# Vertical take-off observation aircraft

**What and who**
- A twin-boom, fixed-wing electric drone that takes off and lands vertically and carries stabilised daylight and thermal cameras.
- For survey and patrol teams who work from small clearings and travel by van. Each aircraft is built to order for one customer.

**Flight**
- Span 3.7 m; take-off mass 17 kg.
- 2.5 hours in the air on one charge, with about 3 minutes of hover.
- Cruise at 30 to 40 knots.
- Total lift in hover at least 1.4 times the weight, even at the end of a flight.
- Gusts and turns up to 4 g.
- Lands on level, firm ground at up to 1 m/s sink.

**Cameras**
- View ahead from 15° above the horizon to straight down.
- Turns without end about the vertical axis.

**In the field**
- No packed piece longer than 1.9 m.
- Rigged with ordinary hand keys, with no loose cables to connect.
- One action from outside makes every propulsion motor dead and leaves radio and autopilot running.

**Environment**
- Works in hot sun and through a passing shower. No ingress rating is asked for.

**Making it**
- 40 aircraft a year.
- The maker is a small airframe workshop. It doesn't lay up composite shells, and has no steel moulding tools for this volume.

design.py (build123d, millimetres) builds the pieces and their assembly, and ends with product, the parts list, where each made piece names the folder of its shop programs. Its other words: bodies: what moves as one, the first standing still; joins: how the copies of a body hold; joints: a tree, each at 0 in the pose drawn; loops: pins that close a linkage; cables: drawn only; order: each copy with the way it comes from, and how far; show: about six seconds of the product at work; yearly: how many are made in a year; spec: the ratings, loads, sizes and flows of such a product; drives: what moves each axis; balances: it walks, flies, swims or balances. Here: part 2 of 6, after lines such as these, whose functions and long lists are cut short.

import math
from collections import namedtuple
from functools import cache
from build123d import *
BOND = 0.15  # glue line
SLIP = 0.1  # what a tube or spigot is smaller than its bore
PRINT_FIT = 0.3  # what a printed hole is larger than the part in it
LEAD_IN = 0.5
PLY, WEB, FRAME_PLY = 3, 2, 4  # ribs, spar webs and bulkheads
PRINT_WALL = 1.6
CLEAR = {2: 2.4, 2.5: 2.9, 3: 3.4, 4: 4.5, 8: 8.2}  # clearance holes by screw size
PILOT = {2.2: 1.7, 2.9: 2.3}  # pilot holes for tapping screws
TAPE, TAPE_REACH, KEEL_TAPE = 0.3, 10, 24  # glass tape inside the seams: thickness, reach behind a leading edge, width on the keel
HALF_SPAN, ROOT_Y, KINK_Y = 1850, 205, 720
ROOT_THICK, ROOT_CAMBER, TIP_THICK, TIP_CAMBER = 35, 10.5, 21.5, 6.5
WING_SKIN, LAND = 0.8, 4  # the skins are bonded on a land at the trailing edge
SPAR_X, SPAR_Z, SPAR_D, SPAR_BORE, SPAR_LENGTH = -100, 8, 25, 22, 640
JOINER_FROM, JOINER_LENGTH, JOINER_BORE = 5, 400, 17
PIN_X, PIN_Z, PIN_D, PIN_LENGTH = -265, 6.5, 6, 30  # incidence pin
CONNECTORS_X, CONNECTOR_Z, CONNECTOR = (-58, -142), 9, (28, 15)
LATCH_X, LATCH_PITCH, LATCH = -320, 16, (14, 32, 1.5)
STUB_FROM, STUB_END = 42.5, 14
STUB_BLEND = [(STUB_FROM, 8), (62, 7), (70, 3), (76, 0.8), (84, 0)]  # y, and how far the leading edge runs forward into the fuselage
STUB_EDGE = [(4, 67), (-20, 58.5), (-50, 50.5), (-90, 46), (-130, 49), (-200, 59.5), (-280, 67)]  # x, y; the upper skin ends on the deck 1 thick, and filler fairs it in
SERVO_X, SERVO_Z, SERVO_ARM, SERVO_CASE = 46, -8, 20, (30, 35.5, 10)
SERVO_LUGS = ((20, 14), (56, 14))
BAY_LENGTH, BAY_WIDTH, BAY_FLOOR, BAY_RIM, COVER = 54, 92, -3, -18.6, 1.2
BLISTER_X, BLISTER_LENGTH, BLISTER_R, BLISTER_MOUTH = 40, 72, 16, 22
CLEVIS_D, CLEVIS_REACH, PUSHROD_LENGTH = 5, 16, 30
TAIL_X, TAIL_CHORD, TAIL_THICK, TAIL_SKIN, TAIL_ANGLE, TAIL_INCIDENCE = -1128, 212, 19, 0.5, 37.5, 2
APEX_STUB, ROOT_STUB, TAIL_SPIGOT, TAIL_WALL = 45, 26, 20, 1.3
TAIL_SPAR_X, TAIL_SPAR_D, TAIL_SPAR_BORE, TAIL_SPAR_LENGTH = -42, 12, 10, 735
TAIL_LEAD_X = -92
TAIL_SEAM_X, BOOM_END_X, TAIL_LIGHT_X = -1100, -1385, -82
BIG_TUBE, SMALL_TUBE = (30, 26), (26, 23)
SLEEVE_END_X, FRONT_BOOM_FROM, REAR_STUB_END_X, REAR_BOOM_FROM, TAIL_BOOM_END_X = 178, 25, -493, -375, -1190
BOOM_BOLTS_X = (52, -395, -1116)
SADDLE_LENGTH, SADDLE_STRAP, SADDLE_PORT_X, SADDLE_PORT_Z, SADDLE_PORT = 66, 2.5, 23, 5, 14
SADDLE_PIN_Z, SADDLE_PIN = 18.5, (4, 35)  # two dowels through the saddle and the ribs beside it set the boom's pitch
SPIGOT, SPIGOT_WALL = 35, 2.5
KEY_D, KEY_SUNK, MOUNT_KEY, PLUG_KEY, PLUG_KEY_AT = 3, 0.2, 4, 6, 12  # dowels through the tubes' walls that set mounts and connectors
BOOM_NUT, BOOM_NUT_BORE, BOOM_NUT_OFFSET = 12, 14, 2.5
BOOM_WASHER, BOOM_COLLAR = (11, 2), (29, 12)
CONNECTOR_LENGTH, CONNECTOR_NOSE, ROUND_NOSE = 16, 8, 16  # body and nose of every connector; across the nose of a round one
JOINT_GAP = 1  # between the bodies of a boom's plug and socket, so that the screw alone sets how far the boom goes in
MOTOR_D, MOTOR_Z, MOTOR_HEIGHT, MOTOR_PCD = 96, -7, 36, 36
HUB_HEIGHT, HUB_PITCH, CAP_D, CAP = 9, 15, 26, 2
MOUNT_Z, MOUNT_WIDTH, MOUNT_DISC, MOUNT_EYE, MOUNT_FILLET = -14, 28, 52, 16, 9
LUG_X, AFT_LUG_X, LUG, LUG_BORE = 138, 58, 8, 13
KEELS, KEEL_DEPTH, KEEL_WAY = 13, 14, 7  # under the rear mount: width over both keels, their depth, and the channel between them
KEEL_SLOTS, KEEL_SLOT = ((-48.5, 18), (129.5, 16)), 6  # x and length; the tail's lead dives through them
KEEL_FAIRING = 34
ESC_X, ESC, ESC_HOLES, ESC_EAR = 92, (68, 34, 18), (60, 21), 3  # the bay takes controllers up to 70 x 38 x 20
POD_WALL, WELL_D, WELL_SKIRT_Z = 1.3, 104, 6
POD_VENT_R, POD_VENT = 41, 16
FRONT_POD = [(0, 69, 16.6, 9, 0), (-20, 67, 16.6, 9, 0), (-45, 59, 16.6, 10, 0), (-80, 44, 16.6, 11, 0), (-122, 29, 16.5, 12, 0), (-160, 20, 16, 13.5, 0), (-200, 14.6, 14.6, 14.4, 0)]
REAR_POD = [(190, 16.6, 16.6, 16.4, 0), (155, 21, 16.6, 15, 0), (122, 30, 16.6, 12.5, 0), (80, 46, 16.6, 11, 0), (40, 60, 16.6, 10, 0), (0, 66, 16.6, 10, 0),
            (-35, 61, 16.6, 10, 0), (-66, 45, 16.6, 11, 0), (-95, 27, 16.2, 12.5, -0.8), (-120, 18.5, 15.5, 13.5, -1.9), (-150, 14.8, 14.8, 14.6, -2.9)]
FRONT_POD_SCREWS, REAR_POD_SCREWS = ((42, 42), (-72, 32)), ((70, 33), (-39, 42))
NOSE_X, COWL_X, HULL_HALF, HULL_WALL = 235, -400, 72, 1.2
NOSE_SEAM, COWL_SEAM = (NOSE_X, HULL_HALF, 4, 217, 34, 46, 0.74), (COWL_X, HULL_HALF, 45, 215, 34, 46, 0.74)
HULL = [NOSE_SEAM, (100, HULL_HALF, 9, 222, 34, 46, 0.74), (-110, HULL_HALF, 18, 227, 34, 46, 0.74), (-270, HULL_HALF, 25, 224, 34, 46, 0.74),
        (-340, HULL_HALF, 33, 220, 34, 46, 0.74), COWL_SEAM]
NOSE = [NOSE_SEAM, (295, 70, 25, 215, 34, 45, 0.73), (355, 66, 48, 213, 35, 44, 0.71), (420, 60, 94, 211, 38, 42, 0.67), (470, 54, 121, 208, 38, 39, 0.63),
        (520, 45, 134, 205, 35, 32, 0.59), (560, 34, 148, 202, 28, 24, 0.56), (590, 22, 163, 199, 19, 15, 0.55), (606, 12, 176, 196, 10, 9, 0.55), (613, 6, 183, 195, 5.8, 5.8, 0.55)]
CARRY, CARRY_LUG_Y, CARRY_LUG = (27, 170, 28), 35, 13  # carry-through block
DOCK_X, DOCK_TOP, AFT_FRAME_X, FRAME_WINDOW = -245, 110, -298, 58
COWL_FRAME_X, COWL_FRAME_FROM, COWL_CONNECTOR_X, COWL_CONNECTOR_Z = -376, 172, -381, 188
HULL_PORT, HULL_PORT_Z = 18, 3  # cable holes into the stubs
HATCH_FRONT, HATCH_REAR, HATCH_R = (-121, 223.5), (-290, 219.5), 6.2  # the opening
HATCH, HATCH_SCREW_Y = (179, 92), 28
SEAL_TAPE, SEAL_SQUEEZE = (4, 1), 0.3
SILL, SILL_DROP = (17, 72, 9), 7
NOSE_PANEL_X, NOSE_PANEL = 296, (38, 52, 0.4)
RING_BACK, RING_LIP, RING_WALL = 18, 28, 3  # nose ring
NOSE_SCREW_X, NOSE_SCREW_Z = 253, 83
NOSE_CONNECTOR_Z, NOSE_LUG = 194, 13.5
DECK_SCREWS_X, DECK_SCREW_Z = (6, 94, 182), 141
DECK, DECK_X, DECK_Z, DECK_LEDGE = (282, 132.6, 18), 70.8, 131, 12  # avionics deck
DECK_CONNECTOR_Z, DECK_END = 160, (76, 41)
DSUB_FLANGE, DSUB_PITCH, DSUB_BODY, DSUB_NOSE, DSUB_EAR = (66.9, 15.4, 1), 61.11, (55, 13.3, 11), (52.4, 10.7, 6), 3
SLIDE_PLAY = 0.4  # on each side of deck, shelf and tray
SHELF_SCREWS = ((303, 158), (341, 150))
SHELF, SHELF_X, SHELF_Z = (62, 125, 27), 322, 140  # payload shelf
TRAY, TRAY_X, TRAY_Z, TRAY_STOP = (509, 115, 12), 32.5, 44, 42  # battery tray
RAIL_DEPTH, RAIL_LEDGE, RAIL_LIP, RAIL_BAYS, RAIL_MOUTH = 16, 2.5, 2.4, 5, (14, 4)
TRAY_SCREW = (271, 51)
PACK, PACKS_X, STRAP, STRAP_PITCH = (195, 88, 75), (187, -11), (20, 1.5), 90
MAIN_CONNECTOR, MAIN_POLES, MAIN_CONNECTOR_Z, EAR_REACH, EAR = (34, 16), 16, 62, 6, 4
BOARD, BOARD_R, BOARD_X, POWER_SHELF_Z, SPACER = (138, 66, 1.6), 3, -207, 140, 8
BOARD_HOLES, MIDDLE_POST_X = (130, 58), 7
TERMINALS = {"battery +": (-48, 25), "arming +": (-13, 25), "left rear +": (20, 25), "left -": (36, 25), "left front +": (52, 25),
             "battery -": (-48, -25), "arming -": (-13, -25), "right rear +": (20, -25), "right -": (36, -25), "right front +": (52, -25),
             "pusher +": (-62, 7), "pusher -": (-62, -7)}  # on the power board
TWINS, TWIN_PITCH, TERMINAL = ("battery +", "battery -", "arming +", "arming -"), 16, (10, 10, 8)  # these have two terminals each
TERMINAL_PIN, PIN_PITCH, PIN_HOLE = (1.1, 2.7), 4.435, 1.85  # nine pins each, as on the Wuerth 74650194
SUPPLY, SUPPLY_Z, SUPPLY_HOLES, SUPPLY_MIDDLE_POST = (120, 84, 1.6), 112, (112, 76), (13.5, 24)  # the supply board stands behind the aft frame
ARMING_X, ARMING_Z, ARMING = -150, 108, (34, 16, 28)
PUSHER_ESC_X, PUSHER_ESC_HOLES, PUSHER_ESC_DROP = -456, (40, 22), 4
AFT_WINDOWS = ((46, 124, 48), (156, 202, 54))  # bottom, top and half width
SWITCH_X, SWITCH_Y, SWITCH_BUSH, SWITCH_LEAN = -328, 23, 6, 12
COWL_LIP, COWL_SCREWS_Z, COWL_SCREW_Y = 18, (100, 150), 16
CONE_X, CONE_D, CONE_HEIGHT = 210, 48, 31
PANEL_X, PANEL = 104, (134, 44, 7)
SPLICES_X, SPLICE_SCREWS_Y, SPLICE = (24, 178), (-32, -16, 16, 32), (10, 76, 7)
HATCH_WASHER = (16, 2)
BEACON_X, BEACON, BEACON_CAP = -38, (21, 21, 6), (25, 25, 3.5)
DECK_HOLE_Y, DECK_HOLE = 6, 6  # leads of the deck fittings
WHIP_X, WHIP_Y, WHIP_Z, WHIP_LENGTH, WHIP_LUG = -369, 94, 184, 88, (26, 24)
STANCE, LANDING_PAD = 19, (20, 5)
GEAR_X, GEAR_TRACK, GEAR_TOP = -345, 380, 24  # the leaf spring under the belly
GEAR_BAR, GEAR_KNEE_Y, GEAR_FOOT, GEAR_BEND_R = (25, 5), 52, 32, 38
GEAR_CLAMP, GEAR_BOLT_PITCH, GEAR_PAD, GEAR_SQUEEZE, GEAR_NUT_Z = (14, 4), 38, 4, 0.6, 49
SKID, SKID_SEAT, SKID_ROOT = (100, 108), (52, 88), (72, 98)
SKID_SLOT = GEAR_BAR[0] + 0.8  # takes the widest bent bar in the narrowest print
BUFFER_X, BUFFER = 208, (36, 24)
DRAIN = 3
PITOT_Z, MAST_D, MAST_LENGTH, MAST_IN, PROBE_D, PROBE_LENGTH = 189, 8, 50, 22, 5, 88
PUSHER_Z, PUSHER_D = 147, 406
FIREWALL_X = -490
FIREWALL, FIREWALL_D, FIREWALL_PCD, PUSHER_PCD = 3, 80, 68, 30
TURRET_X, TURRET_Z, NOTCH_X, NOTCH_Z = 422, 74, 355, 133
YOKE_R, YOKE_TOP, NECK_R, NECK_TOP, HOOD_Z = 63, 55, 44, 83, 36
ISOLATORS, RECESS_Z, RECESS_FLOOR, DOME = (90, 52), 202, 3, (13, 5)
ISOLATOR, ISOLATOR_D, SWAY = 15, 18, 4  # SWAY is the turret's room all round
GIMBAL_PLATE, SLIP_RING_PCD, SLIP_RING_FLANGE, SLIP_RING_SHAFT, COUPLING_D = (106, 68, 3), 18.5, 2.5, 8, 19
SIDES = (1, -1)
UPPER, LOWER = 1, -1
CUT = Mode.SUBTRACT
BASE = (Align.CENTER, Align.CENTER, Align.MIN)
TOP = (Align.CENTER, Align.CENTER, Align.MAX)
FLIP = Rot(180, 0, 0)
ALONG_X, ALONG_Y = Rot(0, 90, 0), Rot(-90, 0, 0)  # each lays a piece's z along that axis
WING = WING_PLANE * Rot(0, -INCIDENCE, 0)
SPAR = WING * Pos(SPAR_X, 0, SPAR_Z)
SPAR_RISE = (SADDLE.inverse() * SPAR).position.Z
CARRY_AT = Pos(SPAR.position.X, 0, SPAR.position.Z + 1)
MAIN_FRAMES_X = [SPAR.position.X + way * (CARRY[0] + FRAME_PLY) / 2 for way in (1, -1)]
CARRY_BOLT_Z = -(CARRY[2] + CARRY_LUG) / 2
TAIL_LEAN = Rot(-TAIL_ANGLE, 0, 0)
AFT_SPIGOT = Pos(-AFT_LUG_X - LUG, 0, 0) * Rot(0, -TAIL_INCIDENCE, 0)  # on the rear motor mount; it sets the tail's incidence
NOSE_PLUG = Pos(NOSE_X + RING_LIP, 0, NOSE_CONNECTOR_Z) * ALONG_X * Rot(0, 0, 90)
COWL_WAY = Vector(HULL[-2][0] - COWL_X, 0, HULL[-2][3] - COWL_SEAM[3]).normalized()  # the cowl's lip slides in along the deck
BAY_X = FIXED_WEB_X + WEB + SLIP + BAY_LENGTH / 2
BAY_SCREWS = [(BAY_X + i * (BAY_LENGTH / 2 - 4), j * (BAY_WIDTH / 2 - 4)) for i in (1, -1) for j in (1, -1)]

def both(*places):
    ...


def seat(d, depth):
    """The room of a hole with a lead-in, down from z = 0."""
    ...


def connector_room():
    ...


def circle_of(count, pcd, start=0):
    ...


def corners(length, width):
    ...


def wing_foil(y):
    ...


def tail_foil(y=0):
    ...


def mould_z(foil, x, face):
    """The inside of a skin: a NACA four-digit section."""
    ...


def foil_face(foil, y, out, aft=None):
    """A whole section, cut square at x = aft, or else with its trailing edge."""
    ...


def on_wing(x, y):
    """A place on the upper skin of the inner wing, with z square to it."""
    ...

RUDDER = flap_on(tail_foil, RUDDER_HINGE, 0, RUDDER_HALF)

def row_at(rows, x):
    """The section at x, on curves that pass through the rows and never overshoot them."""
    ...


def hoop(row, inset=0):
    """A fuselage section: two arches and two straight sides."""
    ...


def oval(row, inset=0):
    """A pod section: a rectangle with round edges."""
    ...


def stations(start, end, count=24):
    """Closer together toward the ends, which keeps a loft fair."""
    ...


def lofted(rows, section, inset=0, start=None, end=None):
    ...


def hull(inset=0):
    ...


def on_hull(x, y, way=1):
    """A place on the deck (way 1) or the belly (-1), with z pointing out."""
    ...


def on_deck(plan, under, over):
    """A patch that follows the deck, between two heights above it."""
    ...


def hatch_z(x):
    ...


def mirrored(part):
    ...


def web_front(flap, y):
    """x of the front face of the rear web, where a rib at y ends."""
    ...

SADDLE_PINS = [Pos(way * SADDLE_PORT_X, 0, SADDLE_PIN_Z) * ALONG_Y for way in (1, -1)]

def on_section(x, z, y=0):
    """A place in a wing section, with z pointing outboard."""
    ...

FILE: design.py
def make_servo_bay():
    """A tub, open below, that is bonded to the rear web and into the lower skin."""
    with BuildPart() as part:
        with BuildSketch(Plane.XY.offset(BAY_RIM)):
            with Locations((BAY_X, 0)):
                RectangleRounded(BAY_LENGTH, BAY_WIDTH, 3)
        extrude(amount=BAY_FLOOR + COVER - BAY_RIM)
        with BuildSketch(Plane.XY.offset(BAY_RIM)):
            with Locations((BAY_X, 0)):
                RectangleRounded(BAY_LENGTH - 2 * COVER, BAY_WIDTH - 2 * COVER, 1.8)
            with Locations(*BAY_SCREWS):
                Circle(3.3, mode=CUT)
        extrude(amount=BAY_FLOOR - BAY_RIM, mode=CUT)
        with Locations(*[(x, y, SERVO_Z) for x, y in SERVO_LUGS]):
            Cylinder(2.7, BAY_FLOOR - SERVO_Z, align=BASE)
            Cylinder(PILOT[2.2] / 2, 5.4, align=BASE, mode=CUT)
        with Locations(*[(x, y, BAY_RIM) for x, y in BAY_SCREWS]):
            Cylinder(PILOT[2.2] / 2, 7, align=BASE, mode=CUT)
        with Locations(*[on_section(BAY_X, SERVO_Z, way * BAY_WIDTH / 2) for way in SIDES]):
            Box(22, 7, 4, mode=CUT)  # the servo's plug goes through either end
    return part.part


def make_servo_cover():
    with BuildPart() as part:
        with BuildSketch(Plane.XY):
            with Locations((BAY_X, 0)):
                RectangleRounded(BAY_LENGTH, BAY_WIDTH, 3)
        extrude(amount=-COVER)
        for inset, mode in ((0, Mode.ADD), (COVER, CUT)):
            with BuildSketch(Plane.XY):
                with Locations((BLISTER_X, 0)):
                    Ellipse(BLISTER_LENGTH / 2 - inset, BLISTER_R - inset)
                with Locations((BLISTER_MOUTH, 0)):
                    Rectangle(BLISTER_LENGTH, BLISTER_R + 1, align=(Align.MIN, Align.MIN), mode=Mode.INTERSECT)
            revolve(axis=Axis((0, 0, 0), (-1, 0, 0)), revolution_arc=180, mode=mode)
        Box(2 * BLISTER_MOUTH + 1, CLEVIS_D + 2, 3 * COVER, mode=CUT)  # goes on over the pushrod
        with Locations(*BAY_SCREWS):
            Hole(1.25)
    return part.part


def make_wing_latch():
    with BuildPart() as part:
        with BuildSketch():
            RectangleRounded(*LATCH[:2], 5)
            with Locations((0, LATCH_PITCH / 2), (0, -LATCH_PITCH / 2)):
                Circle(CLEAR[3] / 2, mode=CUT)
        extrude(amount=LATCH[2])
    return part.part


def in_wing(shape):
    return shape.transform_shape(Matrix(WING.inverse().wrapped.Transformation()))


@cache
def make_left_stub():
    """The fixed root of the wing, bonded to the fuselage and round the joiner."""
    foil, end = wing_foil(0), ROOT_Y - SLIP
    blend = [row_at(STUB_BLEND, y) for y in stations(STUB_FROM, STUB_BLEND[-1][0], 10)]
    with BuildPart() as part:
        add(Solid.make_loft([foil_face(foil._replace(nose=lead, chord=foil.chord + lead), y, WING_SKIN).outer_wire() for y, lead in blend]))
        extrude(foil_face(foil, STUB_BLEND[-1][0], WING_SKIN), end - STUB_BLEND[-1][0], dir=(0, 1, 0))
        extrude(foil_face(foil, STUB_FROM + 10, WING_SKIN - PRINT_WALL, LATCH_X + 12), end - STUB_FROM - 13, dir=(0, 1, 0), mode=CUT)
        with BuildSketch(Plane.XZ.offset(-end)):
            with Locations((PIN_X, PIN_Z)):
                Circle(PIN_D / 2 + 2.5)
            with Locations(*[(x, CONNECTOR_Z) for x in CONNECTORS_X]):
                Rectangle(CONNECTOR[0] + 4, CONNECTOR[1] + 4)
        extrude(amount=STUB_END + 2)
        with Locations(on_section(SPAR_X, SPAR_Z, end)):
            Cylinder(SPAR_BORE / 2 + 2, end - CARRY[1] / 2 - 5, align=TOP)
            Cylinder((SPAR_BORE - SLIP + PRINT_FIT) / 2, end - CARRY[1] / 2, align=TOP, mode=CUT)
        with Locations(on_section(PIN_X, PIN_Z, end)):
            add(seat(PIN_D + PRINT_FIT, STUB_END + 3), mode=CUT)
        with BuildSketch(Plane.XZ.offset(-end)):
            with Locations(*[(x, CONNECTOR_Z) for x in CONNECTORS_X]):
                Rectangle(*connector_room())
        extrude(amount=STUB_END + 3, mode=CUT)
        with Locations(on_wing(LATCH_X, ROOT_Y - LATCH_PITCH / 2)):
            Cylinder(2, 5.5, align=TOP, mode=CUT)
        add(in_wing(hull(-BOND / 2)), mode=CUT)
        with BuildSketch():
            with BuildLine():
                Spline(*STUB_EDGE)
                Polyline(STUB_EDGE[0], (STUB_EDGE[0][0], 0), (STUB_EDGE[-1][0], 0), STUB_EDGE[-1])
            make_face()
        extrude(amount=ROOT_THICK, both=True, mode=CUT)
    return part.part


def make_right_stub():
    return mirrored(make_left_stub())


def tail_stub(start, face, way):
    """The piece of tail that belongs to a fitting, from y = start to its face; its spigot goes on into the skins."""
    foil, aft = tail_foil(), web_front(RUDDER, 0)
    with BuildPart() as part:
        extrude(foil_face(foil, start, TAIL_SKIN), abs(face - start), dir=(0, way, 0))
        extrude(foil_face(foil, face, -BOND, aft), TAIL_SPIGOT, dir=(0, way, 0))
        extrude(foil_face(foil, start, TAIL_SKIN - TAIL_WALL, -TAIL_CHORD + 25), abs(face - start) - 2 * TAIL_WALL, dir=(0, way, 0), mode=CUT)
        extrude(foil_face(foil, face - way * 5, -BOND - TAIL_WALL, aft + TAIL_WALL), TAIL_SPIGOT + 10, dir=(0, way, 0), mode=CUT)
        with Locations(on_section(TAIL_SPAR_X, 0, (start + face + way * TAIL_SPIGOT) / 2)):
            Cylinder(TAIL_THICK / 2 - 1, abs(face - start) + TAIL_SPIGOT)
            Hole((TAIL_SPAR_D + PRINT_FIT) / 2)
    return part.part


TAIL_LIGHT_Z = (mould_z(tail_foil(), TAIL_LIGHT_X, UPPER) + TAIL_SKIN) / math.cos(math.radians(TAIL_ANGLE)) - 2


def make_tail_apex():
    with BuildPart() as part:
        with Locations(TAIL_LEAN):
            add(tail_stub(-TAIL_THICK, APEX_STUB - SLIP, 1))
        split(bisect_by=Plane.ZX)
        mirror(about=Plane.XZ)
        with Locations((TAIL_LIGHT_X, 0, TAIL_LIGHT_Z)):
            Cylinder(4.5, 4, align=TOP)
            Cylinder(3.2, 5, align=BASE, mode=CUT)
            Cylinder(1.7, 6, align=TOP, mode=CUT)
    return part.part


@cache
def make_left_tail_root():
    """Slides over the end of the boom, carries one tail panel, and holds the plug of its servo."""
    front, rear, stop, radius = TAIL_SEAM_X - TAIL_X, BOOM_END_X - TAIL_X, TAIL_BOOM_END_X - TAIL_X - JOINT_GAP, BIG_TUBE[0] / 2
    with BuildPart() as part:
        with Locations(TAIL_LEAN):
            add(tail_stub(-2, SLIP - ROOT_STUB, -1))
        with Locations(Pos(front, 0, 0) * ALONG_X):
            Cylinder(radius, front - rear - radius, align=TOP)
        with Locations((rear + radius, 0, 0)):
            Sphere(radius, rotation=(0, 90, 0))
            Sphere(radius - TAIL_WALL, rotation=(0, 90, 0), mode=CUT)
        with Locations(Pos(stop - CONNECTOR_LENGTH, 0, 0) * ALONG_X):
            Cylinder(radius - TAIL_WALL, stop - CONNECTOR_LENGTH - rear - radius, align=TOP, mode=CUT)
        with Locations(Pos(front, 0, 0) * ALONG_X):
            add(seat(SMALL_TUBE[0] + PRINT_FIT, front - stop), mode=CUT)
            Cylinder((SMALL_TUBE[1] - 2 * SLIP + PRINT_FIT) / 2, front - stop + CONNECTOR_LENGTH + 1, align=TOP, mode=CUT)
        with Locations(TAIL_LEAN * on_section(TAIL_LEAD_X, 0)):
            Cylinder(5.5, radius + 2, align=TOP, mode=CUT)
        with Locations((BOOM_BOLTS_X[2] - TAIL_X, 0, 0)):
            Cylinder((4 + PRINT_FIT) / 2, radius, align=BASE, mode=CUT)
        with Locations((stop - PLUG_KEY_AT, 0, 0)):
            Cylinder((KEY_D + PRINT_FIT) / 2, radius, align=TOP, mode=CUT)
    return part.part


def make_right_tail_root():
    return mirrored(make_left_tail_root())


# ---------------------------------------------------------------- booms and lift drives

def spigot(tube):
    """Goes into a carbon tube; it stands on z = 0."""
    with BuildPart() as part:
        Cylinder((tube[1] - SLIP) / 2, SPIGOT, align=BASE)
        chamfer(part.edges().filter_by(GeomType.CIRCLE).sort_by(Axis.Z)[-1], LEAD_IN)
    return part.part


def spigot_bore(tube):
    return tube[1] - 2 * SPIGOT_WALL


SADDLE_TOP, SADDLE_BORE_END = SPAR_RISE + SPAR_D / 2 + SADDLE_STRAP, 17
SADDLE_SPIGOTS = [(Pos(SADDLE_LENGTH / 2, 0, 0) * ALONG_X, BIG_TUBE), (Pos(-SADDLE_LENGTH / 2, 0, 0) * Rot(0, -90, 0), SMALL_TUBE)]


def saddle_section():
    with BuildSketch() as section:
        Circle(BIG_TUBE[0] / 2)
        Rectangle(BIG_TUBE[0], SADDLE_TOP, align=(Align.CENTER, Align.MIN))
    return section.sketch


def make_boom_saddle():
    """Threads on the spar, and joins the front and rear boom tubes across it."""
    with BuildPart() as part:
        extrude(Plane.YZ * saddle_section(), SADDLE_LENGTH / 2, both=True)
        for place, tube in SADDLE_SPIGOTS:
            with Locations(place):
                add(spigot(tube))
            with Locations(place * Pos(0, 0, SADDLE_BORE_END - SADDLE_LENGTH / 2)):
                Cylinder(spigot_bore(tube) / 2, SADDLE_LENGTH, align=BASE, mode=CUT)
        with Locations(on_section(0, SPAR_RISE)):
            Hole((SPAR_D + 0.1) / 2)
        with Locations(*[on_section(way * SADDLE_PORT_X, SADDLE_PORT_Z) for way in (1, -1)]):
            Hole(SADDLE_PORT / 2)
        with Locations(*SADDLE_PINS):
            Hole((SADDLE_PIN[0] + SLIP) / 2)
    return part.part


BOOM_NUT_D = SMALL_TUBE[1] - SLIP
BOOM_NUT_THREAD = Pos(BOOM_NUT_D / 2, 0, BOOM_NUT / 2) * ALONG_X
BOOM_NUT_MOUTHS = [Pos(-BOOM_NUT_OFFSET, 0, BOOM_NUT), Pos(-BOOM_NUT_OFFSET, 0, 0) * FLIP]


def make_boom_nut():
    """Bonded in the inner tube. The screw clamps both tubes' walls onto it and ends in it, and the sleeved leads pass through its bore."""
    with BuildPart() as part:
        Cylinder(BOOM_NUT_D / 2, BOOM_NUT, align=BASE)
        chamfer(part.edges().filter_by(GeomType.CIRCLE).sort_by(Axis.Z)[-1], LEAD_IN)
        with Locations(*BOOM_NUT_MOUTHS):
            add(seat(BOOM_NUT_BORE, BOOM_NUT), mode=CUT)
        with Locations(BOOM_NUT_THREAD):
            Cylinder(2, BOOM_NUT_D / 2, align=TOP, mode=CUT)
    return part.part


def make_boom_collar():
    """On the stub tube, where the rear boom ends."""
    with BuildPart() as part:
        Cylinder(BOOM_COLLAR[0] / 2, BOOM_COLLAR[1], align=BASE)
        chamfer(part.edges().filter_by(GeomType.CIRCLE), LEAD_IN)
        Hole((SMALL_TUBE[0] - SLIP + PRINT_FIT) / 2)
    return part.part


# Each lug of a mount: the place of its outer face with z outward, and the tube that goes on it
FRONT_LUGS = [(Pos(-LUG_X - LUG, 0, 0) * Rot(0, -90, 0), SMALL_TUBE)]
REAR_LUGS = [(Pos(LUG_X + LUG, 0, 0) * ALONG_X, BIG_TUBE), (AFT_SPIGOT * Rot(0, -90, 0), SMALL_TUBE)]
MOTOR_SCREWS = circle_of(4, MOTOR_PCD, 45)
SUNK_HEAD = 2.24  # countersunk heads, ISO 10642


ESC_SCREWS = corners(*ESC_HOLES)[::3]  # at opposite corners, clear of the keels and of the lead between them


def esc_screws(lugs):
    return [(math.copysign(ESC_X, lugs[0][0].position.X) + x, y) for x, y in ESC_SCREWS]


def lug_key(place, d):
    """The side of a spigot, or of the tube on it, with z outward."""
    return place * on_section(0, SPIGOT / 2, d / 2)


def mount_plan(lugs):
    ends = [0, *(place.position.X for place, _ in lugs)]
    with BuildSketch() as plan:
        Circle(MOUNT_DISC / 2)
        with Locations((min(ends) - 1, 0)):
            Rectangle(max(ends) - min(ends) + 2, MOUNT_WIDTH, align=(Align.MIN, Align.CENTER))
        fillet(plan.vertices().filter_by(lambda v: abs(v.X) < MOUNT_DISC and abs(v.Y) > 1), MOUNT_FILLET)
    return plan.sketch


def motor_mount(lugs):
    """Carries the motor and its controller, whose heat it takes."""
    with BuildPart() as part:
        extrude(Plane.XY.offset(MOUNT_Z) * mount_plan(lugs), MOTOR_Z - MOUNT_Z)
        for place, tube in lugs:
            with Locations((place.position.X - math.copysign(LUG / 2 - 0.5, place.position.X), 0, 0)):
                Box(LUG + 1, MOUNT_WIDTH, -2 * MOUNT_Z)
            with Locations(place):
                Box(2 * MOUNT_WIDTH, 2 * MOUNT_WIDTH, 3, align=BASE, mode=CUT)
                add(spigot(tube))
                Cylinder(spigot_bore(tube) / 2, SPIGOT, align=BASE, mode=CUT)
            with Locations(place * Pos(0, 0, -LUG - 1)):
                Cylinder(LUG_BORE / 2, LUG + 2, align=BASE, mode=CUT)
            with Locations(lug_key(place, tube[1])):
                Cylinder((KEY_D + SLIP) / 2, 2 * SPIGOT_WALL, align=TOP, mode=CUT)
        with Locations(Pos(0, 0, MOUNT_Z) * FLIP):
            with Locations(*MOTOR_SCREWS):
                CounterSinkHole(CLEAR[4] / 2, SUNK_HEAD * 4 / 2, counter_sink_angle=90)
        with Locations(*esc_screws(lugs)):
            Hole(1.5)
    return part.part


def make_front_motor_mount():
    with BuildPart() as part:
        add(motor_mount(FRONT_LUGS))
        Hole(MOUNT_EYE / 2)
    return part.part


KEEL_ENDS = (1.5 - AFT_LUG_X - LUG, LUG_X + LUG - 1.5)


def keel_plan(width):
    with BuildSketch() as plan:
        with Locations((KEEL_ENDS[0], 0)):
            Rectangle(KEEL_ENDS[1] - KEEL_ENDS[0], width, align=(Align.MIN, Align.CENTER))
    return plan.sketch


def make_rear_motor_mount():
    """The tail hangs on it. Two keels make it a beam of 600 N m2, and the tail's lead passes the motor between them."""
    with BuildPart() as part:
        add(motor_mount(REAR_LUGS))
        extrude(Plane.XY.offset(MOUNT_Z) * (keel_plan(KEELS) - keel_plan(KEEL_WAY)), -KEEL_DEPTH)
        with BuildSketch(Plane.XY.offset(MOUNT_Z)):
            for x, length in KEEL_SLOTS:
                with Locations((x, 0)):
                    SlotOverall(length, KEEL_SLOT)
        extrude(amount=MOTOR_Z - MOUNT_Z, mode=CUT)
    return part.part


@cache
def front_pod(inset):
    with BuildPart() as part:
        add(lofted(FRONT_POD, oval, inset, end=FRONT_POD[-1][0] + 12 * inset))
        with BuildSketch(Plane.XZ):
            _, half, high, radius, _ = FRONT_POD[0]
            RectangleRounded(2 * (half - inset), 2 * (high - inset), radius - inset)
            split(bisect_by=Plane.YZ)
        add(revolve(mode=Mode.PRIVATE, revolution_arc=180).rotate(Axis.Z, -90))
    return part.part


@cache
def rear_pod(inset):
    return lofted(REAR_POD, oval, inset, REAR_POD[0][0] - 12 * inset, REAR_POD[-1][0] + 12 * inset)


def keel_fairing(inset):
    room = 0.5 + POD_WALL - inset
    aft, ahead, top, bottom = KEEL_ENDS[0] - 6, KEEL_ENDS[1] + 6, MOUNT_Z + 1, MOUNT_Z - KEEL_DEPTH - room
    run = KEEL_FAIRING - 3 * inset
    with BuildPart() as part:
        with BuildSketch(Plane.XZ) as side:
            Polygon((aft - run, top), (aft, bottom), (ahead, bottom), (ahead + run, top), align=None)
            fillet(side.vertices().group_by(Axis.Y)[0], 30)
        extrude(amount=KEELS / 2 + room, both=True)
        fillet(part.edges().filter_by(lambda edge: abs(edge.center().Y) > 1 and edge.center().Z < top - 1), room + 0.8)
    return part.part


def pod_screws(spots):
    return [(x, side * y) for x, y in spots for side in SIDES]


POD_SCREW_Z = -3


def pod_half(form, lugs, screws, face, fairing=None):
    inward = math.copysign(1, lugs[0][0].position.X)
    with BuildPart() as fittings:
        with Locations(*pod_screws(screws)):
            Cylinder(3.5 if face == UPPER else 4.4, 2 * FRONT_POD[0][2] - 2)
        if face == UPPER:
            with Locations((0, 0, WELL_SKIRT_Z)):
                Cylinder(WELL_D / 2 + POD_WALL, WELL_D / 4, align=BASE)
        else:
            for x in (0, inward * ESC_X):
                with Locations((x, 0, MOUNT_Z - SLIP)):
                    Box(20, MOUNT_WIDTH, 2, align=TOP)  # bonded to the mount
    with BuildPart() as part:
        add(form(0))
        if fairing:
            add(fairing(0))
            add(fairing(POD_WALL), mode=CUT)
        add(form(POD_WALL) - fittings.part, mode=CUT)
        for place, tube in lugs:
            with Locations(place):
                Cylinder(tube[0] / 2 + BOND, LUG_X, align=BASE, mode=CUT)
        split(bisect_by=Plane.XY, keep=Keep.TOP if face == UPPER else Keep.BOTTOM)
        if face == UPPER:
            with Locations((inward * (WELL_D / 2 + 1.5), 0, MOTOR_Z + 3.2)):
                Box(4, 16, FRONT_POD[0][2] - MOTOR_Z - 4, align=BASE)  # holds the motor's leads down on the mount
            Cylinder(WELL_D / 2, WELL_D, mode=CUT)
            with Locations(*pod_screws(screws)):
                Cylinder(PILOT[2.9] / 2, 12, align=BASE, mode=CUT)
        else:
            with Locations(*circle_of(6, 2 * POD_VENT_R, 30)):
                Hole(POD_VENT / 2)  # cooling air and drain
            with Locations(*MOTOR_SCREWS):
                Hole(SUNK_HEAD * 4 / 2 + PRINT_FIT)  # the motor's screws come out through the shell
            with Locations(*[(x, y, POD_SCREW_Z) for x, y in pod_screws(screws)]):
                Cylinder(3.1, 20, align=TOP, mode=CUT)
                Hole(1.6)
    return part.part


def make_front_pod_top():
    return pod_half(front_pod, FRONT_LUGS, FRONT_POD_SCREWS, UPPER)


def make_front_pod_bottom():
    return pod_half(front_pod, FRONT_LUGS, FRONT_POD_SCREWS, LOWER)


def make_rear_pod_top():
    return pod_half(rear_pod, REAR_LUGS, REAR_POD_SCREWS, UPPER)


def make_rear_pod_bottom():
    return pod_half(rear_pod, REAR_LUGS, REAR_POD_SCREWS, LOWER, keel_fairing)


HUB_SCREWS = circle_of(2, HUB_PITCH)


def make_rotor_cap():
    with BuildPart() as part:
        Cylinder(CAP_D / 2, CAP, align=BASE)
        chamfer(part.edges().filter_by(GeomType.CIRCLE).sort_by(Axis.Z)[-1], 0.5)
        with Locations(*HUB_SCREWS):
            Hole(CLEAR[4] / 2)
    return part.part


# ---------------------------------------------------------------- fuselage

def hull_face(x, inset):
    """The fuselage's section at x, drawn on the YZ plane."""
    return Face(hoop([0, *row_at(HULL, x)[1:]], inset))


def hatch_cut():
    """The slice of the deck that is open under the hatch, seen from the side."""
    (x0, z0), (x1, z1) = HATCH_FRONT, HATCH_REAR
    with BuildSketch() as cut:
        Polygon((x0, z0), (x0, z0 + 30), (x1, z1 + 30), (x1, z1), align=None)
        fillet(cut.vertices(), HATCH_R)
    return cut.sketch


WHIP_LEAD_Z = WHIP_Z - WHIP_LUG[1] + 7
HULL_PORTS = [(p.X, p.Z) for p in ((WING * Pos(x, HULL_HALF, HULL_PORT_Z)).position for x in CONNECTORS_X)]
COWL_SCREW_X = COWL_X + COWL_LIP / 2


def hull_holes():
    """Round holes in the side: x, z, diameter."""
    return [*((x, DECK_SCREW_Z, CLEAR[4]) for x in DECK_SCREWS_X), *((COWL_SCREW_X, z, 3.2) for z in COWL_SCREWS_Z), (WHIP_X, WHIP_LEAD_Z, CLEAR[4])]


def hull_windows(side):
    with BuildSketch() as windows:
        add(hatch_cut())
        with Locations((CARRY_AT.position.X, CARRY_AT.position.Z)):
            RectangleRounded(CARRY[0] + 5, CARRY[2] + 3, 4.2)
        with Locations(*HULL_PORTS):
            Circle(HULL_PORT / 2)
        if side == 1:
            with Locations((ARMING_X, ARMING_Z)):
                RectangleRounded(ARMING[0] + 0.2, ARMING[1] + 0.2, 4.2)
    return windows.sketch


@cache
def splice_screws():
    return [on_hull(x, y) for x in SPLICES_X for y in SPLICE_SCREWS_Y]


@cache
def switches():
    """The left one cuts the pusher's command, the right one is the master switch."""
    return both(on_hull(SWITCH_X, SWITCH_Y))


GEAR_CLAMP_Y = (SKID_SEAT[1] - GEAR_CLAMP[0]) / 2
GEAR_BOLTS = [(GEAR_X + x, side * GEAR_CLAMP_Y) for side in SIDES for x, _ in circle_of(2, GEAR_BOLT_PITCH)]

def deck_holes(side):
    """Holes in deck and belly: place, diameter."""
    leads = [(Pos(x, DECK_HOLE_Y, on_hull(x, DECK_HOLE_Y).position.Z), DECK_HOLE) for x in (CONE_X - 8, PANEL_X, BEACON_X)]
    rows = [(place, CLEAR[2]) for place in splice_screws() if side * place.position.Y > 0]
    bolts = [(Pos(on_hull(x, y, -1).position) * FLIP, CLEAR[4]) for x, y in GEAR_BOLTS if side * y > 0]
    return [(on_hull(COWL_SCREW_X, side * COWL_SCREW_Y), 3.2), (switches()[SIDES.index(side)], SWITCH_BUSH + 0.2), *rows, *bolts, *leads * (side == 1)]


def hull_half(side):
    with BuildPart() as part:
        add(hull())
        add(hull(HULL_WALL), mode=CUT)
        split(bisect_by=Plane.ZX.offset(side * BOND / 2), keep=Keep.TOP if side == 1 else Keep.BOTTOM)
        extrude(Plane.XZ * hull_windows(side), HULL_HALF + 1, both=True, mode=CUT)
        for x, z, d in hull_holes():
            with Locations(on_section(x, z)):
                Hole(d / 2)
        for place, d in deck_holes(side):
            with Locations(place):
                Cylinder(d / 2, 8, mode=CUT)
    return part.part


def make_left_fuselage_half():
    return hull_half(1)


def make_right_fuselage_half():
    return hull_half(-1)


def make_deck_splice():
    """Ties the two halves together under the deck, at each end of the flat antenna."""
    x = SPLICES_X[0]
    with BuildPart() as part:
        extrude(Pos(0, 0, -row_at(HULL, x)[3]) * hull_face(x, HULL_WALL + SLIP), SPLICE[0] / 2, both=True)
        Box(*SPLICE[:2], SPLICE[2] + 2, align=TOP, mode=Mode.INTERSECT)
        with Locations(*[on_hull(x, 0).inverse() * on_hull(x, y) for y in SPLICE_SCREWS_Y]):
            Cylinder(PILOT[2.2] / 2, 2 * SPLICE[2], align=TOP, mode=CUT)
    return part.part


FRAME_INSET = HULL_WALL + 0.2


def frame_window(z0, z1, half=FRAME_WINDOW):
    with BuildSketch(Plane.YZ) as window:
        with Locations((0, (z0 + z1) / 2)):
            RectangleRounded(2 * half, z1 - z0, 10)
    return window.sketch


def frame_blank(x, inset=FRAME_INSET):
    """The keel's tape, and water on its way to the drain, pass through the notch."""
    with BuildPart() as part:
        extrude(hull_face(x, inset), FRAME_PLY / 2, both=True)
        with Locations((0, 0, row_at(HULL, x)[2])):
            Box(2 * FRAME_PLY, KEEL_TAPE + 8, 7, mode=CUT)
    return part.part


MAIN_WINDOW_TOP = CARRY_AT.position.Z + CARRY_BOLT_Z - 9


def main_frame(x):
    """The end of the battery tray passes through it."""
    with BuildPart() as part:
        add(frame_blank(x))
        with BuildSketch(Plane.YZ):
            with Locations((0, TRAY_Z - SLIDE_PLAY)):
                Rectangle(TRAY[1] + 3, TRAY[2] + 2, align=(Align.CENTER, Align.MIN))
                RectangleRounded(PACK[1] + 10, 16, 3)
                Rectangle(TRAY[1] - 4, 40, align=(Align.CENTER, Align.MIN))
            with Locations((CARRY_LUG_Y, CARRY_AT.position.Z + CARRY_BOLT_Z), (-CARRY_LUG_Y, CARRY_AT.position.Z + CARRY_BOLT_Z)):
                Circle(CLEAR[4] / 2)
        extrude(amount=FRAME_PLY, both=True, mode=CUT)
        extrude(frame_window(TRAY_Z + TRAY[2] + 6, MAIN_WINDOW_TOP), FRAME_PLY, both=True, mode=CUT)
    return part.part


def ear_screws(size):
    return circle_of(2, size[0] + 2 * EAR_REACH)


def connector_cut(size, z):
    with BuildSketch() as cut:
        with Locations((0, z)):
            Rectangle(size[0] + 1, size[1] + 1)
            with Locations(*ear_screws(size)):
                Circle(CLEAR[3] / 2)
    return cut.sketch


def dsub_section(length, width):
    with BuildSketch() as section:
        Trapezoid(length, width, 80)
        fillet(section.vertices(), width / 4)
    return section.sketch


DSUB_SCREWS = circle_of(2, DSUB_PITCH)


def dsub_cut(z):
    with BuildSketch() as cut:
        with Locations((0, z)):
            add(dsub_section(DSUB_BODY[0] + 0.6, DSUB_BODY[1] + 0.6))
            with Locations(*DSUB_SCREWS):
                Circle(CLEAR[3] / 2)
    return cut.sketch


def make_front_main_frame():
    """Its tab holds the socket that the avionics deck plugs into."""
    with BuildPart() as part:
        add(main_frame(MAIN_FRAMES_X[0]))
        with BuildSketch(Plane.YZ):
            with Locations((0, DECK_CONNECTOR_Z)):
                RectangleRounded(DECK_END[0], 2 * (MAIN_WINDOW_TOP - DECK_CONNECTOR_Z + 5), 4)
        extrude(amount=FRAME_PLY / 2, both=True)
        extrude(Plane.YZ * dsub_cut(DECK_CONNECTOR_Z), FRAME_PLY, both=True, mode=CUT)
    return part.part


def make_rear_main_frame():
    return main_frame(MAIN_FRAMES_X[1])


def make_dock_frame():
    """Holds the socket that the battery tray plugs into."""
    with BuildPart() as part:
        add(frame_blank(DOCK_X))
        split(bisect_by=Plane.XY.offset(DOCK_TOP), keep=Keep.BOTTOM)
        with BuildSketch(Plane.YZ):
            add(connector_cut(MAIN_CONNECTOR, MAIN_CONNECTOR_Z))
            with Locations((45, DOCK_TOP - 38), (-45, DOCK_TOP - 38)):
                SlotOverall(56, 28, rotation=90)
        extrude(amount=FRAME_PLY, both=True, mode=CUT)
    return part.part


SUPPLY_POSTS = [*corners(*SUPPLY_HOLES), *((side * SUPPLY_MIDDLE_POST[0], SUPPLY_MIDDLE_POST[1]) for side in SIDES)]


def make_aft_frame():
    """Carries the supply board on its rear face."""
    with BuildPart() as part:
        add(frame_blank(AFT_FRAME_X, FRAME_INSET + 0.1))
        for window in AFT_WINDOWS:
            extrude(frame_window(*window), FRAME_PLY, both=True, mode=CUT)
        with Locations(*[Pos(0, y, SUPPLY_Z + z) * ALONG_X for y, z in SUPPLY_POSTS]):
            Hole(CLEAR[3] / 2)
    return part.part


def make_cowl_frame():
    """An arch under the deck, with the socket that the cowl plugs into."""
    tilt = COWL_WAY.Z / COWL_WAY.X
    with BuildPart() as part:
        add(frame_blank(COWL_FRAME_X, FRAME_INSET + 0.1))
        split(bisect_by=Plane.XY.offset(COWL_FRAME_FROM))
        with BuildSketch(Plane.YZ):
            with Locations((0, COWL_CONNECTOR_Z + tilt * (COWL_FRAME_X - COWL_CONNECTOR_X))):
                Rectangle(connector_room()[0], connector_room()[1] + tilt * FRAME_PLY)
            with Locations((42, COWL_CONNECTOR_Z), (-42, COWL_CONNECTOR_Z)):
                SlotOverall(36, 18)
        extrude(amount=FRAME_PLY, both=True, mode=CUT)
    return part.part


GEAR_CLAMP_Z = GEAR_TOP - GEAR_BAR[1] - GEAR_PAD + GEAR_SQUEEZE
GEAR_BOLT_HOLES = circle_of(2, GEAR_BOLT_PITCH)


def make_landing_skid():
    """The seat of the gear spring; it bridges the belly from the aft frame to the cowl's lip. The clamps stop on its four lands, which take the drag."""
    with BuildPart() as part:
        with Locations((GEAR_X, 0, 0)):
            Box(*SKID, TRAY_Z + 12, align=BASE)
        add(hull(-PRINT_WALL - BOND), mode=Mode.INTERSECT)
        for z, size in ((GEAR_TOP, SKID_SEAT), (TRAY_Z + 6, SKID_ROOT)):
            with BuildSketch(Plane((GEAR_X, 0, z))):
                RectangleRounded(*size, 3)
        loft()
        add(hull(-BOND / 2), mode=CUT)
        with BuildSketch(Plane((GEAR_X, 0, GEAR_TOP))):
            RectangleRounded(*SKID_SEAT, 3)
            Rectangle(SKID_SLOT, SKID[1], mode=CUT)
            Rectangle(SKID[0], SKID_SEAT[1] - 2 * GEAR_CLAMP[0], mode=CUT)
        extrude(amount=GEAR_CLAMP_Z - GEAR_TOP)
        with Locations(*GEAR_BOLTS):
            Hole(CLEAR[4] / 2)
    return part.part


def make_gear_doubler():
    """Bonded inside the belly, over the skid; the nuts of the gear's bolts bear on it, and water passes under it."""
    with BuildPart() as part:
        with BuildSketch(Plane((GEAR_X, 0, GEAR_NUT_Z))):
            RectangleRounded(*SKID_SEAT, 3)
            Rectangle(SKID_SEAT[0] - 4 * PLY, SKID_SEAT[1] - 2 * GEAR_CLAMP[0], mode=CUT)
        extrude(amount=GEAR_TOP - GEAR_NUT_Z)
        with Locations((GEAR_X, 0, GEAR_NUT_Z - PLY)):
            Box(SKID[0], SKID_SEAT[1] - 2 * GEAR_CLAMP[0], GEAR_NUT_Z, align=TOP, mode=CUT)
        add(hull(HULL_WALL + BOND / 2), mode=Mode.INTERSECT)
        with Locations(*GEAR_BOLTS):
            Hole(CLEAR[4] / 2)
    return part.part


def make_gear_clamp():
    """Holds the spring up against the edge of its seat."""
    with BuildPart() as part:
        with BuildSketch():
            RectangleRounded(SKID_SEAT[0], GEAR_CLAMP[0], 3)
            with Locations(*GEAR_BOLT_HOLES):
                Circle(CLEAR[4] / 2, mode=CUT)
        extrude(amount=-GEAR_CLAMP[1])
    return part.part


def make_gear_pad():
    """Bonded to clamp and spring, and squeezed between them. It lets the spring rock on the edge of its seat, so that a landing pulls a bolt with under 500 N."""
    with BuildPart() as part:
        with BuildSketch():
            RectangleRounded(GEAR_BAR[0] - 1, GEAR_CLAMP[0], 1)
        extrude(amount=GEAR_PAD)
    return part.part


GEAR_SOLE = LANDING_PAD[1] - STANCE
GEAR_TIP_Y = GEAR_TRACK / 2 + LANDING_PAD[0] / 2 + 4
GEAR_HALF = [(GEAR_KNEE_Y, GEAR_TOP - GEAR_BAR[1] / 2), (GEAR_TIP_Y - GEAR_FOOT, GEAR_SOLE + GEAR_BAR[1] / 2), (GEAR_TIP_Y, GEAR_SOLE + GEAR_BAR[1] / 2)]
GEAR_LINE = [*((-y, z) for y, z in reversed(GEAR_HALF)), *GEAR_HALF]  # the middle of the bar: y, z


def make_gear_spring():
    """It bends from foot to foot, and has no holes."""
    with BuildPart() as part:
        with BuildLine(Plane.YZ):
            FilletPolyline(*GEAR_LINE, radius=GEAR_BEND_R)
        with BuildSketch(Plane.XZ.offset(GEAR_TIP_Y)):
            with Locations((0, GEAR_LINE[0][1])):
                Rectangle(*GEAR_BAR)
        sweep()
    return part.part


LONGERON_ENDS = (MAIN_FRAMES_X[0] + FRAME_PLY / 2 + SLIP, NOSE_X - RING_BACK - SLIP)


def make_longeron():
    with BuildPart() as part:
        with BuildSketch(Plane.XZ):
            with Locations((LONGERON_ENDS[0], 0)):
                Rectangle(LONGERON_ENDS[1] - LONGERON_ENDS[0], 20, align=(Align.MIN, Align.CENTER))
            with Locations(*[(x, 0) for x in DECK_SCREWS_X]):
                Circle(CLEAR[4] / 2, mode=CUT)
        extrude(amount=FRAME_PLY / 2, both=True)
    return part.part


def make_deck_ledge():
    """Under a longeron; the avionics deck slides on it."""
    with BuildPart() as part:
        with BuildSketch():
            with Locations((LONGERON_ENDS[0], 0)):
                Rectangle(LONGERON_ENDS[1] - LONGERON_ENDS[0], DECK_LEDGE, align=(Align.MIN, Align.CENTER))
        extrude(amount=-FRAME_PLY)
    return part.part


@cache
def make_left_battery_rail():
    """Carries and guides the tray from the nose ring to the main frame; its mouth is a funnel."""
    rear, front = LONGERON_ENDS
    inner, side, top = PACK[1] / 2 + STRAP[1] + 2, TRAY[1] / 2 + SLIDE_PLAY, TRAY_Z + TRAY[2] + SLIDE_PLAY
    bay, (mouth, flare) = (front - rear - PRINT_WALL) / RAIL_BAYS, RAIL_MOUTH
    with BuildPart() as bays:
        with Locations(((rear + front) / 2, side, TRAY_Z - RAIL_LEDGE)), GridLocations(bay, 0, RAIL_BAYS, 1):
            Box(bay - PRINT_WALL, 2 * RAIL_DEPTH, RAIL_DEPTH, align=TOP)
        add(hull(HULL_WALL + PRINT_WALL), mode=Mode.INTERSECT)
    with BuildPart() as part:
        with BuildSketch(Plane.YZ.offset(rear)):
            Polygon((inner, TRAY_Z), (inner, TRAY_Z - RAIL_LEDGE), (side + 2, TRAY_Z - RAIL_DEPTH), (HULL_HALF, TRAY_Z - RAIL_DEPTH), (HULL_HALF, TRAY_Z),
                    (side + PRINT_WALL, TRAY_Z), (side + PRINT_WALL, top + PRINT_WALL), (side - RAIL_LIP, top + PRINT_WALL), (side - RAIL_LIP, top), (side, top), (side, TRAY_Z), align=None)
        extrude(amount=front - rear)
        with Locations((front, side - RAIL_LIP, TRAY_Z)):
            Box(mouth, RAIL_LIP + flare + PRINT_WALL, top - TRAY_Z + flare + PRINT_WALL, align=(Align.MAX, Align.MIN, Align.MIN))
        for x, grow in ((front - mouth, 0), (front, flare)):
            with BuildSketch(Plane.YZ.offset(x)):
                with Locations((0, top + grow)):
                    Rectangle(2 * (side + grow), top - TRAY_Z + 1.25 * grow, align=(Align.CENTER, Align.MAX))
        loft(mode=CUT)
        add(hull(HULL_WALL + BOND / 2), mode=Mode.INTERSECT)
        add(bays.part, mode=CUT)
    return part.part


def make_right_battery_rail():
    return mirrored(make_left_battery_rail())


POWER_SHELF_ENDS = (AFT_FRAME_X + FRAME_PLY / 2 + SLIP, MAIN_FRAMES_X[1] - FRAME_PLY / 2 - SLIP)
BOARD_POSTS = [*corners(*BOARD_HOLES), *((MIDDLE_POST_X, side * BOARD_HOLES[1] / 2) for side in SIDES)]
BOARD_SCREWS = [(BOARD_X + x, y) for x, y in BOARD_POSTS]
BOARD_Z = POWER_SHELF_Z + FRAME_PLY + SPACER
SHELF_SLOT_Y = 49


def make_power_shelf():
    with BuildPart() as part:
        with BuildSketch():
            with Locations((POWER_SHELF_ENDS[0], 0)):
                Rectangle(POWER_SHELF_ENDS[1] - POWER_SHELF_ENDS[0], 2 * (HULL_HALF - HULL_WALL - SLIP), align=(Align.MIN, Align.CENTER))
            with Locations((BOARD_X, 0)):
                RectangleRounded(110, 46, 10, mode=CUT)
                with Locations((0, SHELF_SLOT_Y), (0, -SHELF_SLOT_Y)):
                    SlotOverall(156, 26, mode=CUT)  # cables
            with Locations(*BOARD_SCREWS):
                Circle(CLEAR[3] / 2, mode=CUT)
        extrude(amount=FRAME_PLY)
    return part.part


def bare_board(size, posts):
    with BuildPart() as part:
        with BuildSketch():
            RectangleRounded(*size[:2], BOARD_R)
            with Locations(*posts):
                Circle(1.6, mode=CUT)
        extrude(amount=size[2])
    return part.part


def make_power_board():
    with BuildPart() as part:
        add(bare_board(BOARD, BOARD_POSTS))
        with Locations(*[(x, y - math.copysign(back, y)) for x, y in map(TERMINALS.get, TWINS) for back in (0, TWIN_PITCH)]), GridLocations(PIN_PITCH, PIN_PITCH, 3, 3):
            Hole(PIN_HOLE / 2)
    return part.part


def make_supply_board():
    return bare_board(SUPPLY, SUPPLY_POSTS)


JOINER_SEAT, JOINER_DEPTH = CARRY_AT.inverse() * SPAR * on_section(0, 0, JOINER_FROM), CARRY[1] / 2 - JOINER_FROM


def carry_section():
    with BuildSketch() as section:
        Rectangle(CARRY[1], CARRY[2])
        with Locations((CARRY_LUG_Y, CARRY_BOLT_Z + 1), (-CARRY_LUG_Y, CARRY_BOLT_Z + 1)):
            Rectangle(CARRY_LUG + 1, CARRY_LUG + 2)
        fillet(section.vertices().filter_by(lambda v: abs(v.X) < CARRY[1] / 3), 5.5)
    return section.sketch


def make_carry_through():
    """Takes both wing joiners, at the angle of the dihedral."""
    with BuildPart() as part:
        extrude(Plane.YZ * carry_section(), CARRY[0] / 2, both=True)
        with Locations(*both(JOINER_SEAT * Pos(0, 0, JOINER_DEPTH))):
            add(seat(SPAR_BORE, JOINER_DEPTH), mode=CUT)
        with Locations(*both(Pos(0, CARRY_LUG_Y, CARRY_BOLT_Z) * ALONG_X)):
            Hole(CLEAR[4] / 2)
    return part.part


SILLS = [Pos(x, 0, hatch_z(x) - SILL_DROP) for x in (POWER_SHELF_ENDS[1] - SILL[0] / 2, POWER_SHELF_ENDS[0] + SILL[0] / 2)]
SILL_INSERT_X = -4.5
HATCH_SCREWS = [*both(SILLS[0] * Pos(SILL_INSERT_X, HATCH_SCREW_Y, 0)), SILLS[1] * Pos(-SILL_INSERT_X, 0, 0)]
HATCH_BOSS = (12.5, 12.5, 9)  # the two in front stand proud, the rear one is sunk


def make_hatch_sill():
    with BuildPart() as part:
        Box(*SILL, align=TOP)
        with Locations(*[(SILL_INSERT_X, y, 0) for y in (HATCH_SCREW_Y, 0, -HATCH_SCREW_Y)]):
            Hole(2)
        with Locations((0, HATCH_SCREW_Y / 2), (0, -HATCH_SCREW_Y / 2)):
            Box(SILL[0] - 5, HATCH_SCREW_Y - 10, 3 * SILL[2], mode=CUT)
    return part.part


SEAL_FROM = BOND / 2
HATCH_FROM = SEAL_FROM + SEAL_TAPE[1] - SEAL_SQUEEZE


def hatch_plan(inset=0):
    with BuildSketch() as plan:
        with Locations(((HATCH_FRONT[0] + HATCH_REAR[0]) / 2, 0)):
            RectangleRounded(HATCH[0] - 2 * inset, HATCH[1] - 2 * inset, 5.5 - inset)
    return plan.sketch


def make_hatch():
    """Overlaps the opening all round. Its posts stop on the sills when the seal is squeezed."""
    with BuildPart() as posts:
        with Locations(*HATCH_SCREWS):
            Cylinder(4.6, 2 * SILL_DROP, align=BASE)
        add(hull(-SEAL_FROM - SEAL_TAPE[1]), mode=Mode.INTERSECT)
    with BuildPart() as part:
        add(on_deck(hatch_plan(), HATCH_FROM, HATCH_FROM + PRINT_WALL))
        add(posts.part)
        with Locations(*[place * Pos(0, 0, HATCH_BOSS[0]) for place in HATCH_SCREWS[:2]]):
            Cylinder(HATCH_WASHER[0] / 2 - 1, 2.4, align=TOP)
            Cylinder(HATCH_WASHER[0] / 2 + 0.5, 2, align=BASE, mode=CUT)
        for place, height in zip(HATCH_SCREWS, HATCH_BOSS):
            with Locations(place * Pos(0, 0, height)):
                Cylinder(3.2, 10, align=BASE, mode=CUT)
                Hole(CLEAR[3] / 2)
    return part.part


def make_hatch_washer():
    with BuildPart() as part:
        Cylinder(HATCH_WASHER[0] / 2, HATCH_WASHER[1], align=BASE)
        chamfer(part.edges().filter_by(GeomType.CIRCLE).sort_by(Axis.Z)[-1], LEAD_IN)
        Hole(CLEAR[3] / 2)
    return part.part


def nose_hoop(x, inset):
    return hoop(row_at(NOSE if x > NOSE_X else HULL, x), inset)


@cache
def nose_screws():
    """Where the heads of the nose's three screws bear, with z outward."""
    _, half, _, deck, *_ = row_at(NOSE, NOSE_SCREW_X)
    return [*both(on_section(NOSE_SCREW_X, NOSE_SCREW_Z, round(half - 0.4, 1))), Pos(NOSE_SCREW_X, 0, round(deck - 0.4, 1))]


NOSE_INSERT_DEPTH = 2  # from a screw's head to its insert
TRAY_SCREWS = [(TRAY_SCREW[0], side * TRAY_SCREW[1]) for side in SIDES]


def connector_lug(way):
    """Hangs from the deck behind the joint (way -1) or in front of it."""
    with BuildPart() as part:
        with Locations((NOSE_PLUG.position.X + way * (NOSE_LUG / 2 + PRINT_FIT), 0, NOSE_CONNECTOR_Z - CONNECTOR[1] / 2 - 2.5)):
            Box(NOSE_LUG, CONNECTOR[0] + 5, 3 * CONNECTOR[1], align=BASE)
        with Locations(NOSE_PLUG):
            Box(*connector_room(), 3 * NOSE_LUG, mode=CUT)
    return part.part


def make_nose_ring():
    """Bonded into the fuselage; the nose slides onto its lip and into its socket, the battery tray lies on its ledges, and its web takes the nose buffer's load."""
    lip, front, back = PRINT_WALL + 0.3, NOSE_X + RING_LIP, NOSE_X - RING_BACK
    with BuildPart() as fittings:
        add(connector_lug(-1))
        for place in nose_screws():
            with Locations(place):
                Cylinder(6, 9, align=TOP)
        with Locations(*[(NOSE_X + 14, side * (TRAY_SCREW[1] + 10), TRAY_Z) for side in SIDES]):
            Box(2 * RING_BACK + 30, 28, 8, align=TOP)
        with Locations((back, 0, TRAY_Z - 6)):
            Box(2 * RING_WALL, 2 * HULL_HALF, TRAY_Z, align=TOP)
        with BuildSketch(Plane.XY.offset(DECK_Z)):
            Polygon((back - 1, DECK[1] / 2 + PRINT_FIT), (NOSE_X, HULL_HALF - RING_WALL), (back - 1, HULL_HALF), align=None)  # leads the deck in
            mirror(about=Plane.XZ)
        extrude(amount=DECK[2])
    with BuildPart() as ledges:
        with Locations(*[(x - 4, y, TRAY_Z) for x, y in TRAY_SCREWS]):
            Box(26, 8, 7, align=TOP)
        chamfer(ledges.edges().filter_by(Axis.Y).group_by(Axis.X)[-1].group_by(Axis.Z)[-1], 3)
    with BuildPart() as gussets:
        with BuildSketch(*[Plane.XZ.offset(side * (BUFFER[0] / 2 - 2)) for side in SIDES]):
            Polygon((BUFFER_X - BUFFER[0] / 2, 0), (back + 1, 0), (back + 1, TRAY_Z - 7), (BUFFER_X - BUFFER[0] / 2, 12), align=None)
        extrude(amount=RING_WALL / 2, both=True)
        add(hull(HULL_WALL + 0.2), mode=Mode.INTERSECT)
    with BuildPart() as part:
        add(Solid.make_loft([nose_hoop(x, HULL_WALL + BOND) for x in (back, NOSE_X)], ruled=True))
        add(Solid.make_loft([nose_hoop(x, lip) for x in (NOSE_X, front)], ruled=True))
        room = Solid.make_loft([nose_hoop(x, HULL_WALL + RING_WALL) for x in (back - 1, NOSE_X, front + 1)], ruled=True)
        add(room - fittings.part, mode=CUT)
        add(ledges.part)
        add(gussets.part)
        with Locations(Pos(NOSE_X + 1, 0, NOSE_SEAM[2] + DRAIN / 2) * ALONG_X):
            Cylinder(DRAIN / 2, RING_BACK + 2, align=TOP, mode=CUT)  # the belly is lowest here, and drains through the nose's seam
        for place in nose_screws():
            with Locations(place * Pos(0, 0, -NOSE_INSERT_DEPTH)):
                Cylinder(3.2, 2, align=BASE, mode=CUT)
                Cylinder(2.5, 8, align=TOP, mode=CUT)
        with Locations(*[(x, y, TRAY_Z) for x, y in TRAY_SCREWS]):
            Cylinder(2, 5.5, align=TOP, mode=CUT)
    return part.part


@cache
def shelf_screws():
    return both(*[on_section(x, z, round(row_at(NOSE, x)[1] - 0.6, 1)) for x, z in SHELF_SCREWS])


ISOLATOR_SPOTS = [(TURRET_X + x, y) for x, y in corners(*ISOLATORS)]


def notch(grow):
    with BuildPart() as part:
        with BuildSketch(Plane.XZ):
            with Locations((NOTCH_X - grow, NOTCH_Z + grow)):
                RectangleRounded(300, 200, 4 + grow, align=(Align.MIN, Align.MAX))
        extrude(amount=100, both=True)
    return part.part


def make_nose():
    """Cooling air for the whole fuselage comes in round the neck of the turret."""
    with BuildPart() as fittings:
        add(notch(PRINT_WALL))
        add(connector_lug(1))
        with Locations(*[(x, y, RECESS_Z - RECESS_FLOOR) for x, y in ISOLATOR_SPOTS]):
            Box(25, 19, 20, align=BASE)
        for x, z in SHELF_SCREWS:
            with Locations(*both(on_section(x, z, SHELF[1] / 2 + SLIDE_PLAY))):
                Cone(4.5, 14.5, 10, align=BASE)
    with BuildPart() as panel:
        with BuildSketch(Plane.XY.offset(RECESS_Z)):
            with Locations((NOSE_PANEL_X, 0)):
                RectangleRounded(*NOSE_PANEL[:2], 2)
        extrude(amount=20)
        add(lofted(NOSE, hoop, NOSE_PANEL[2], NOSE_PANEL_X - NOSE_PANEL[0], NOSE_PANEL_X + NOSE_PANEL[0]), mode=CUT)
    with BuildPart() as part:
        add(lofted(NOSE, hoop))
        add(lofted(NOSE, hoop, PRINT_WALL, end=NOSE[-1][0] - MAST_IN) - fittings.part, mode=CUT)
        add(notch(0), mode=CUT)
        add(panel.part, mode=CUT)
        with BuildSketch(Plane.XY.offset(NOTCH_Z - 1)):
            with Locations((TURRET_X, 0)):
                RectangleRounded(GIMBAL_PLATE[0] + 4, GIMBAL_PLATE[1] + 4, 8)
                Circle(NECK_R + SWAY)
        extrude(amount=18, mode=CUT)
        with BuildSketch(Plane.XY.offset(RECESS_Z)):
            with Locations(*ISOLATOR_SPOTS):
                RectangleRounded(22, 16, 5)
        extrude(amount=20, mode=CUT)
        with Locations(*[(x, y, RECESS_Z) for x, y in ISOLATOR_SPOTS]):
            Cylinder(CLEAR[4] / 2, RECESS_FLOOR, align=TOP, mode=CUT)
        with Locations(*nose_screws(), *shelf_screws()):
            Cylinder(4.2, 3, align=BASE, mode=CUT)
            Cylinder(CLEAR[4] / 2, 9, align=TOP, mode=CUT)
        with Locations(Pos(NOSE[-1][0], 0, PITOT_Z) * ALONG_X):
            add(seat(MAST_D + PRINT_FIT, MAST_IN + 1), mode=CUT)
    return part.part


PUSHER = Pos(FIREWALL_X, 0, PUSHER_Z) * Rot(0, -90, 0)  # on the firewall's seat, with z aft
FIREWALL_SCREWS, PUSHER_SCREWS = circle_of(4, FIREWALL_PCD, 45), circle_of(4, PUSHER_PCD, 45)


@cache
def cowl_screws():
    return [*both(*[on_section(COWL_SCREW_X, z, HULL_HALF) for z in COWL_SCREWS_Z]), *both(on_hull(COWL_SCREW_X, COWL_SCREW_Y))]


@cache
def pusher_esc_seat():
    """Where the heads of the controller's screws bear; it hangs under them."""
    return on_hull(PUSHER_ESC_X, 0) * Pos(0, 0, -0.8)


def cowl_plate_seat():
    return pusher_esc_seat() * Pos(0, 0, 0.4)
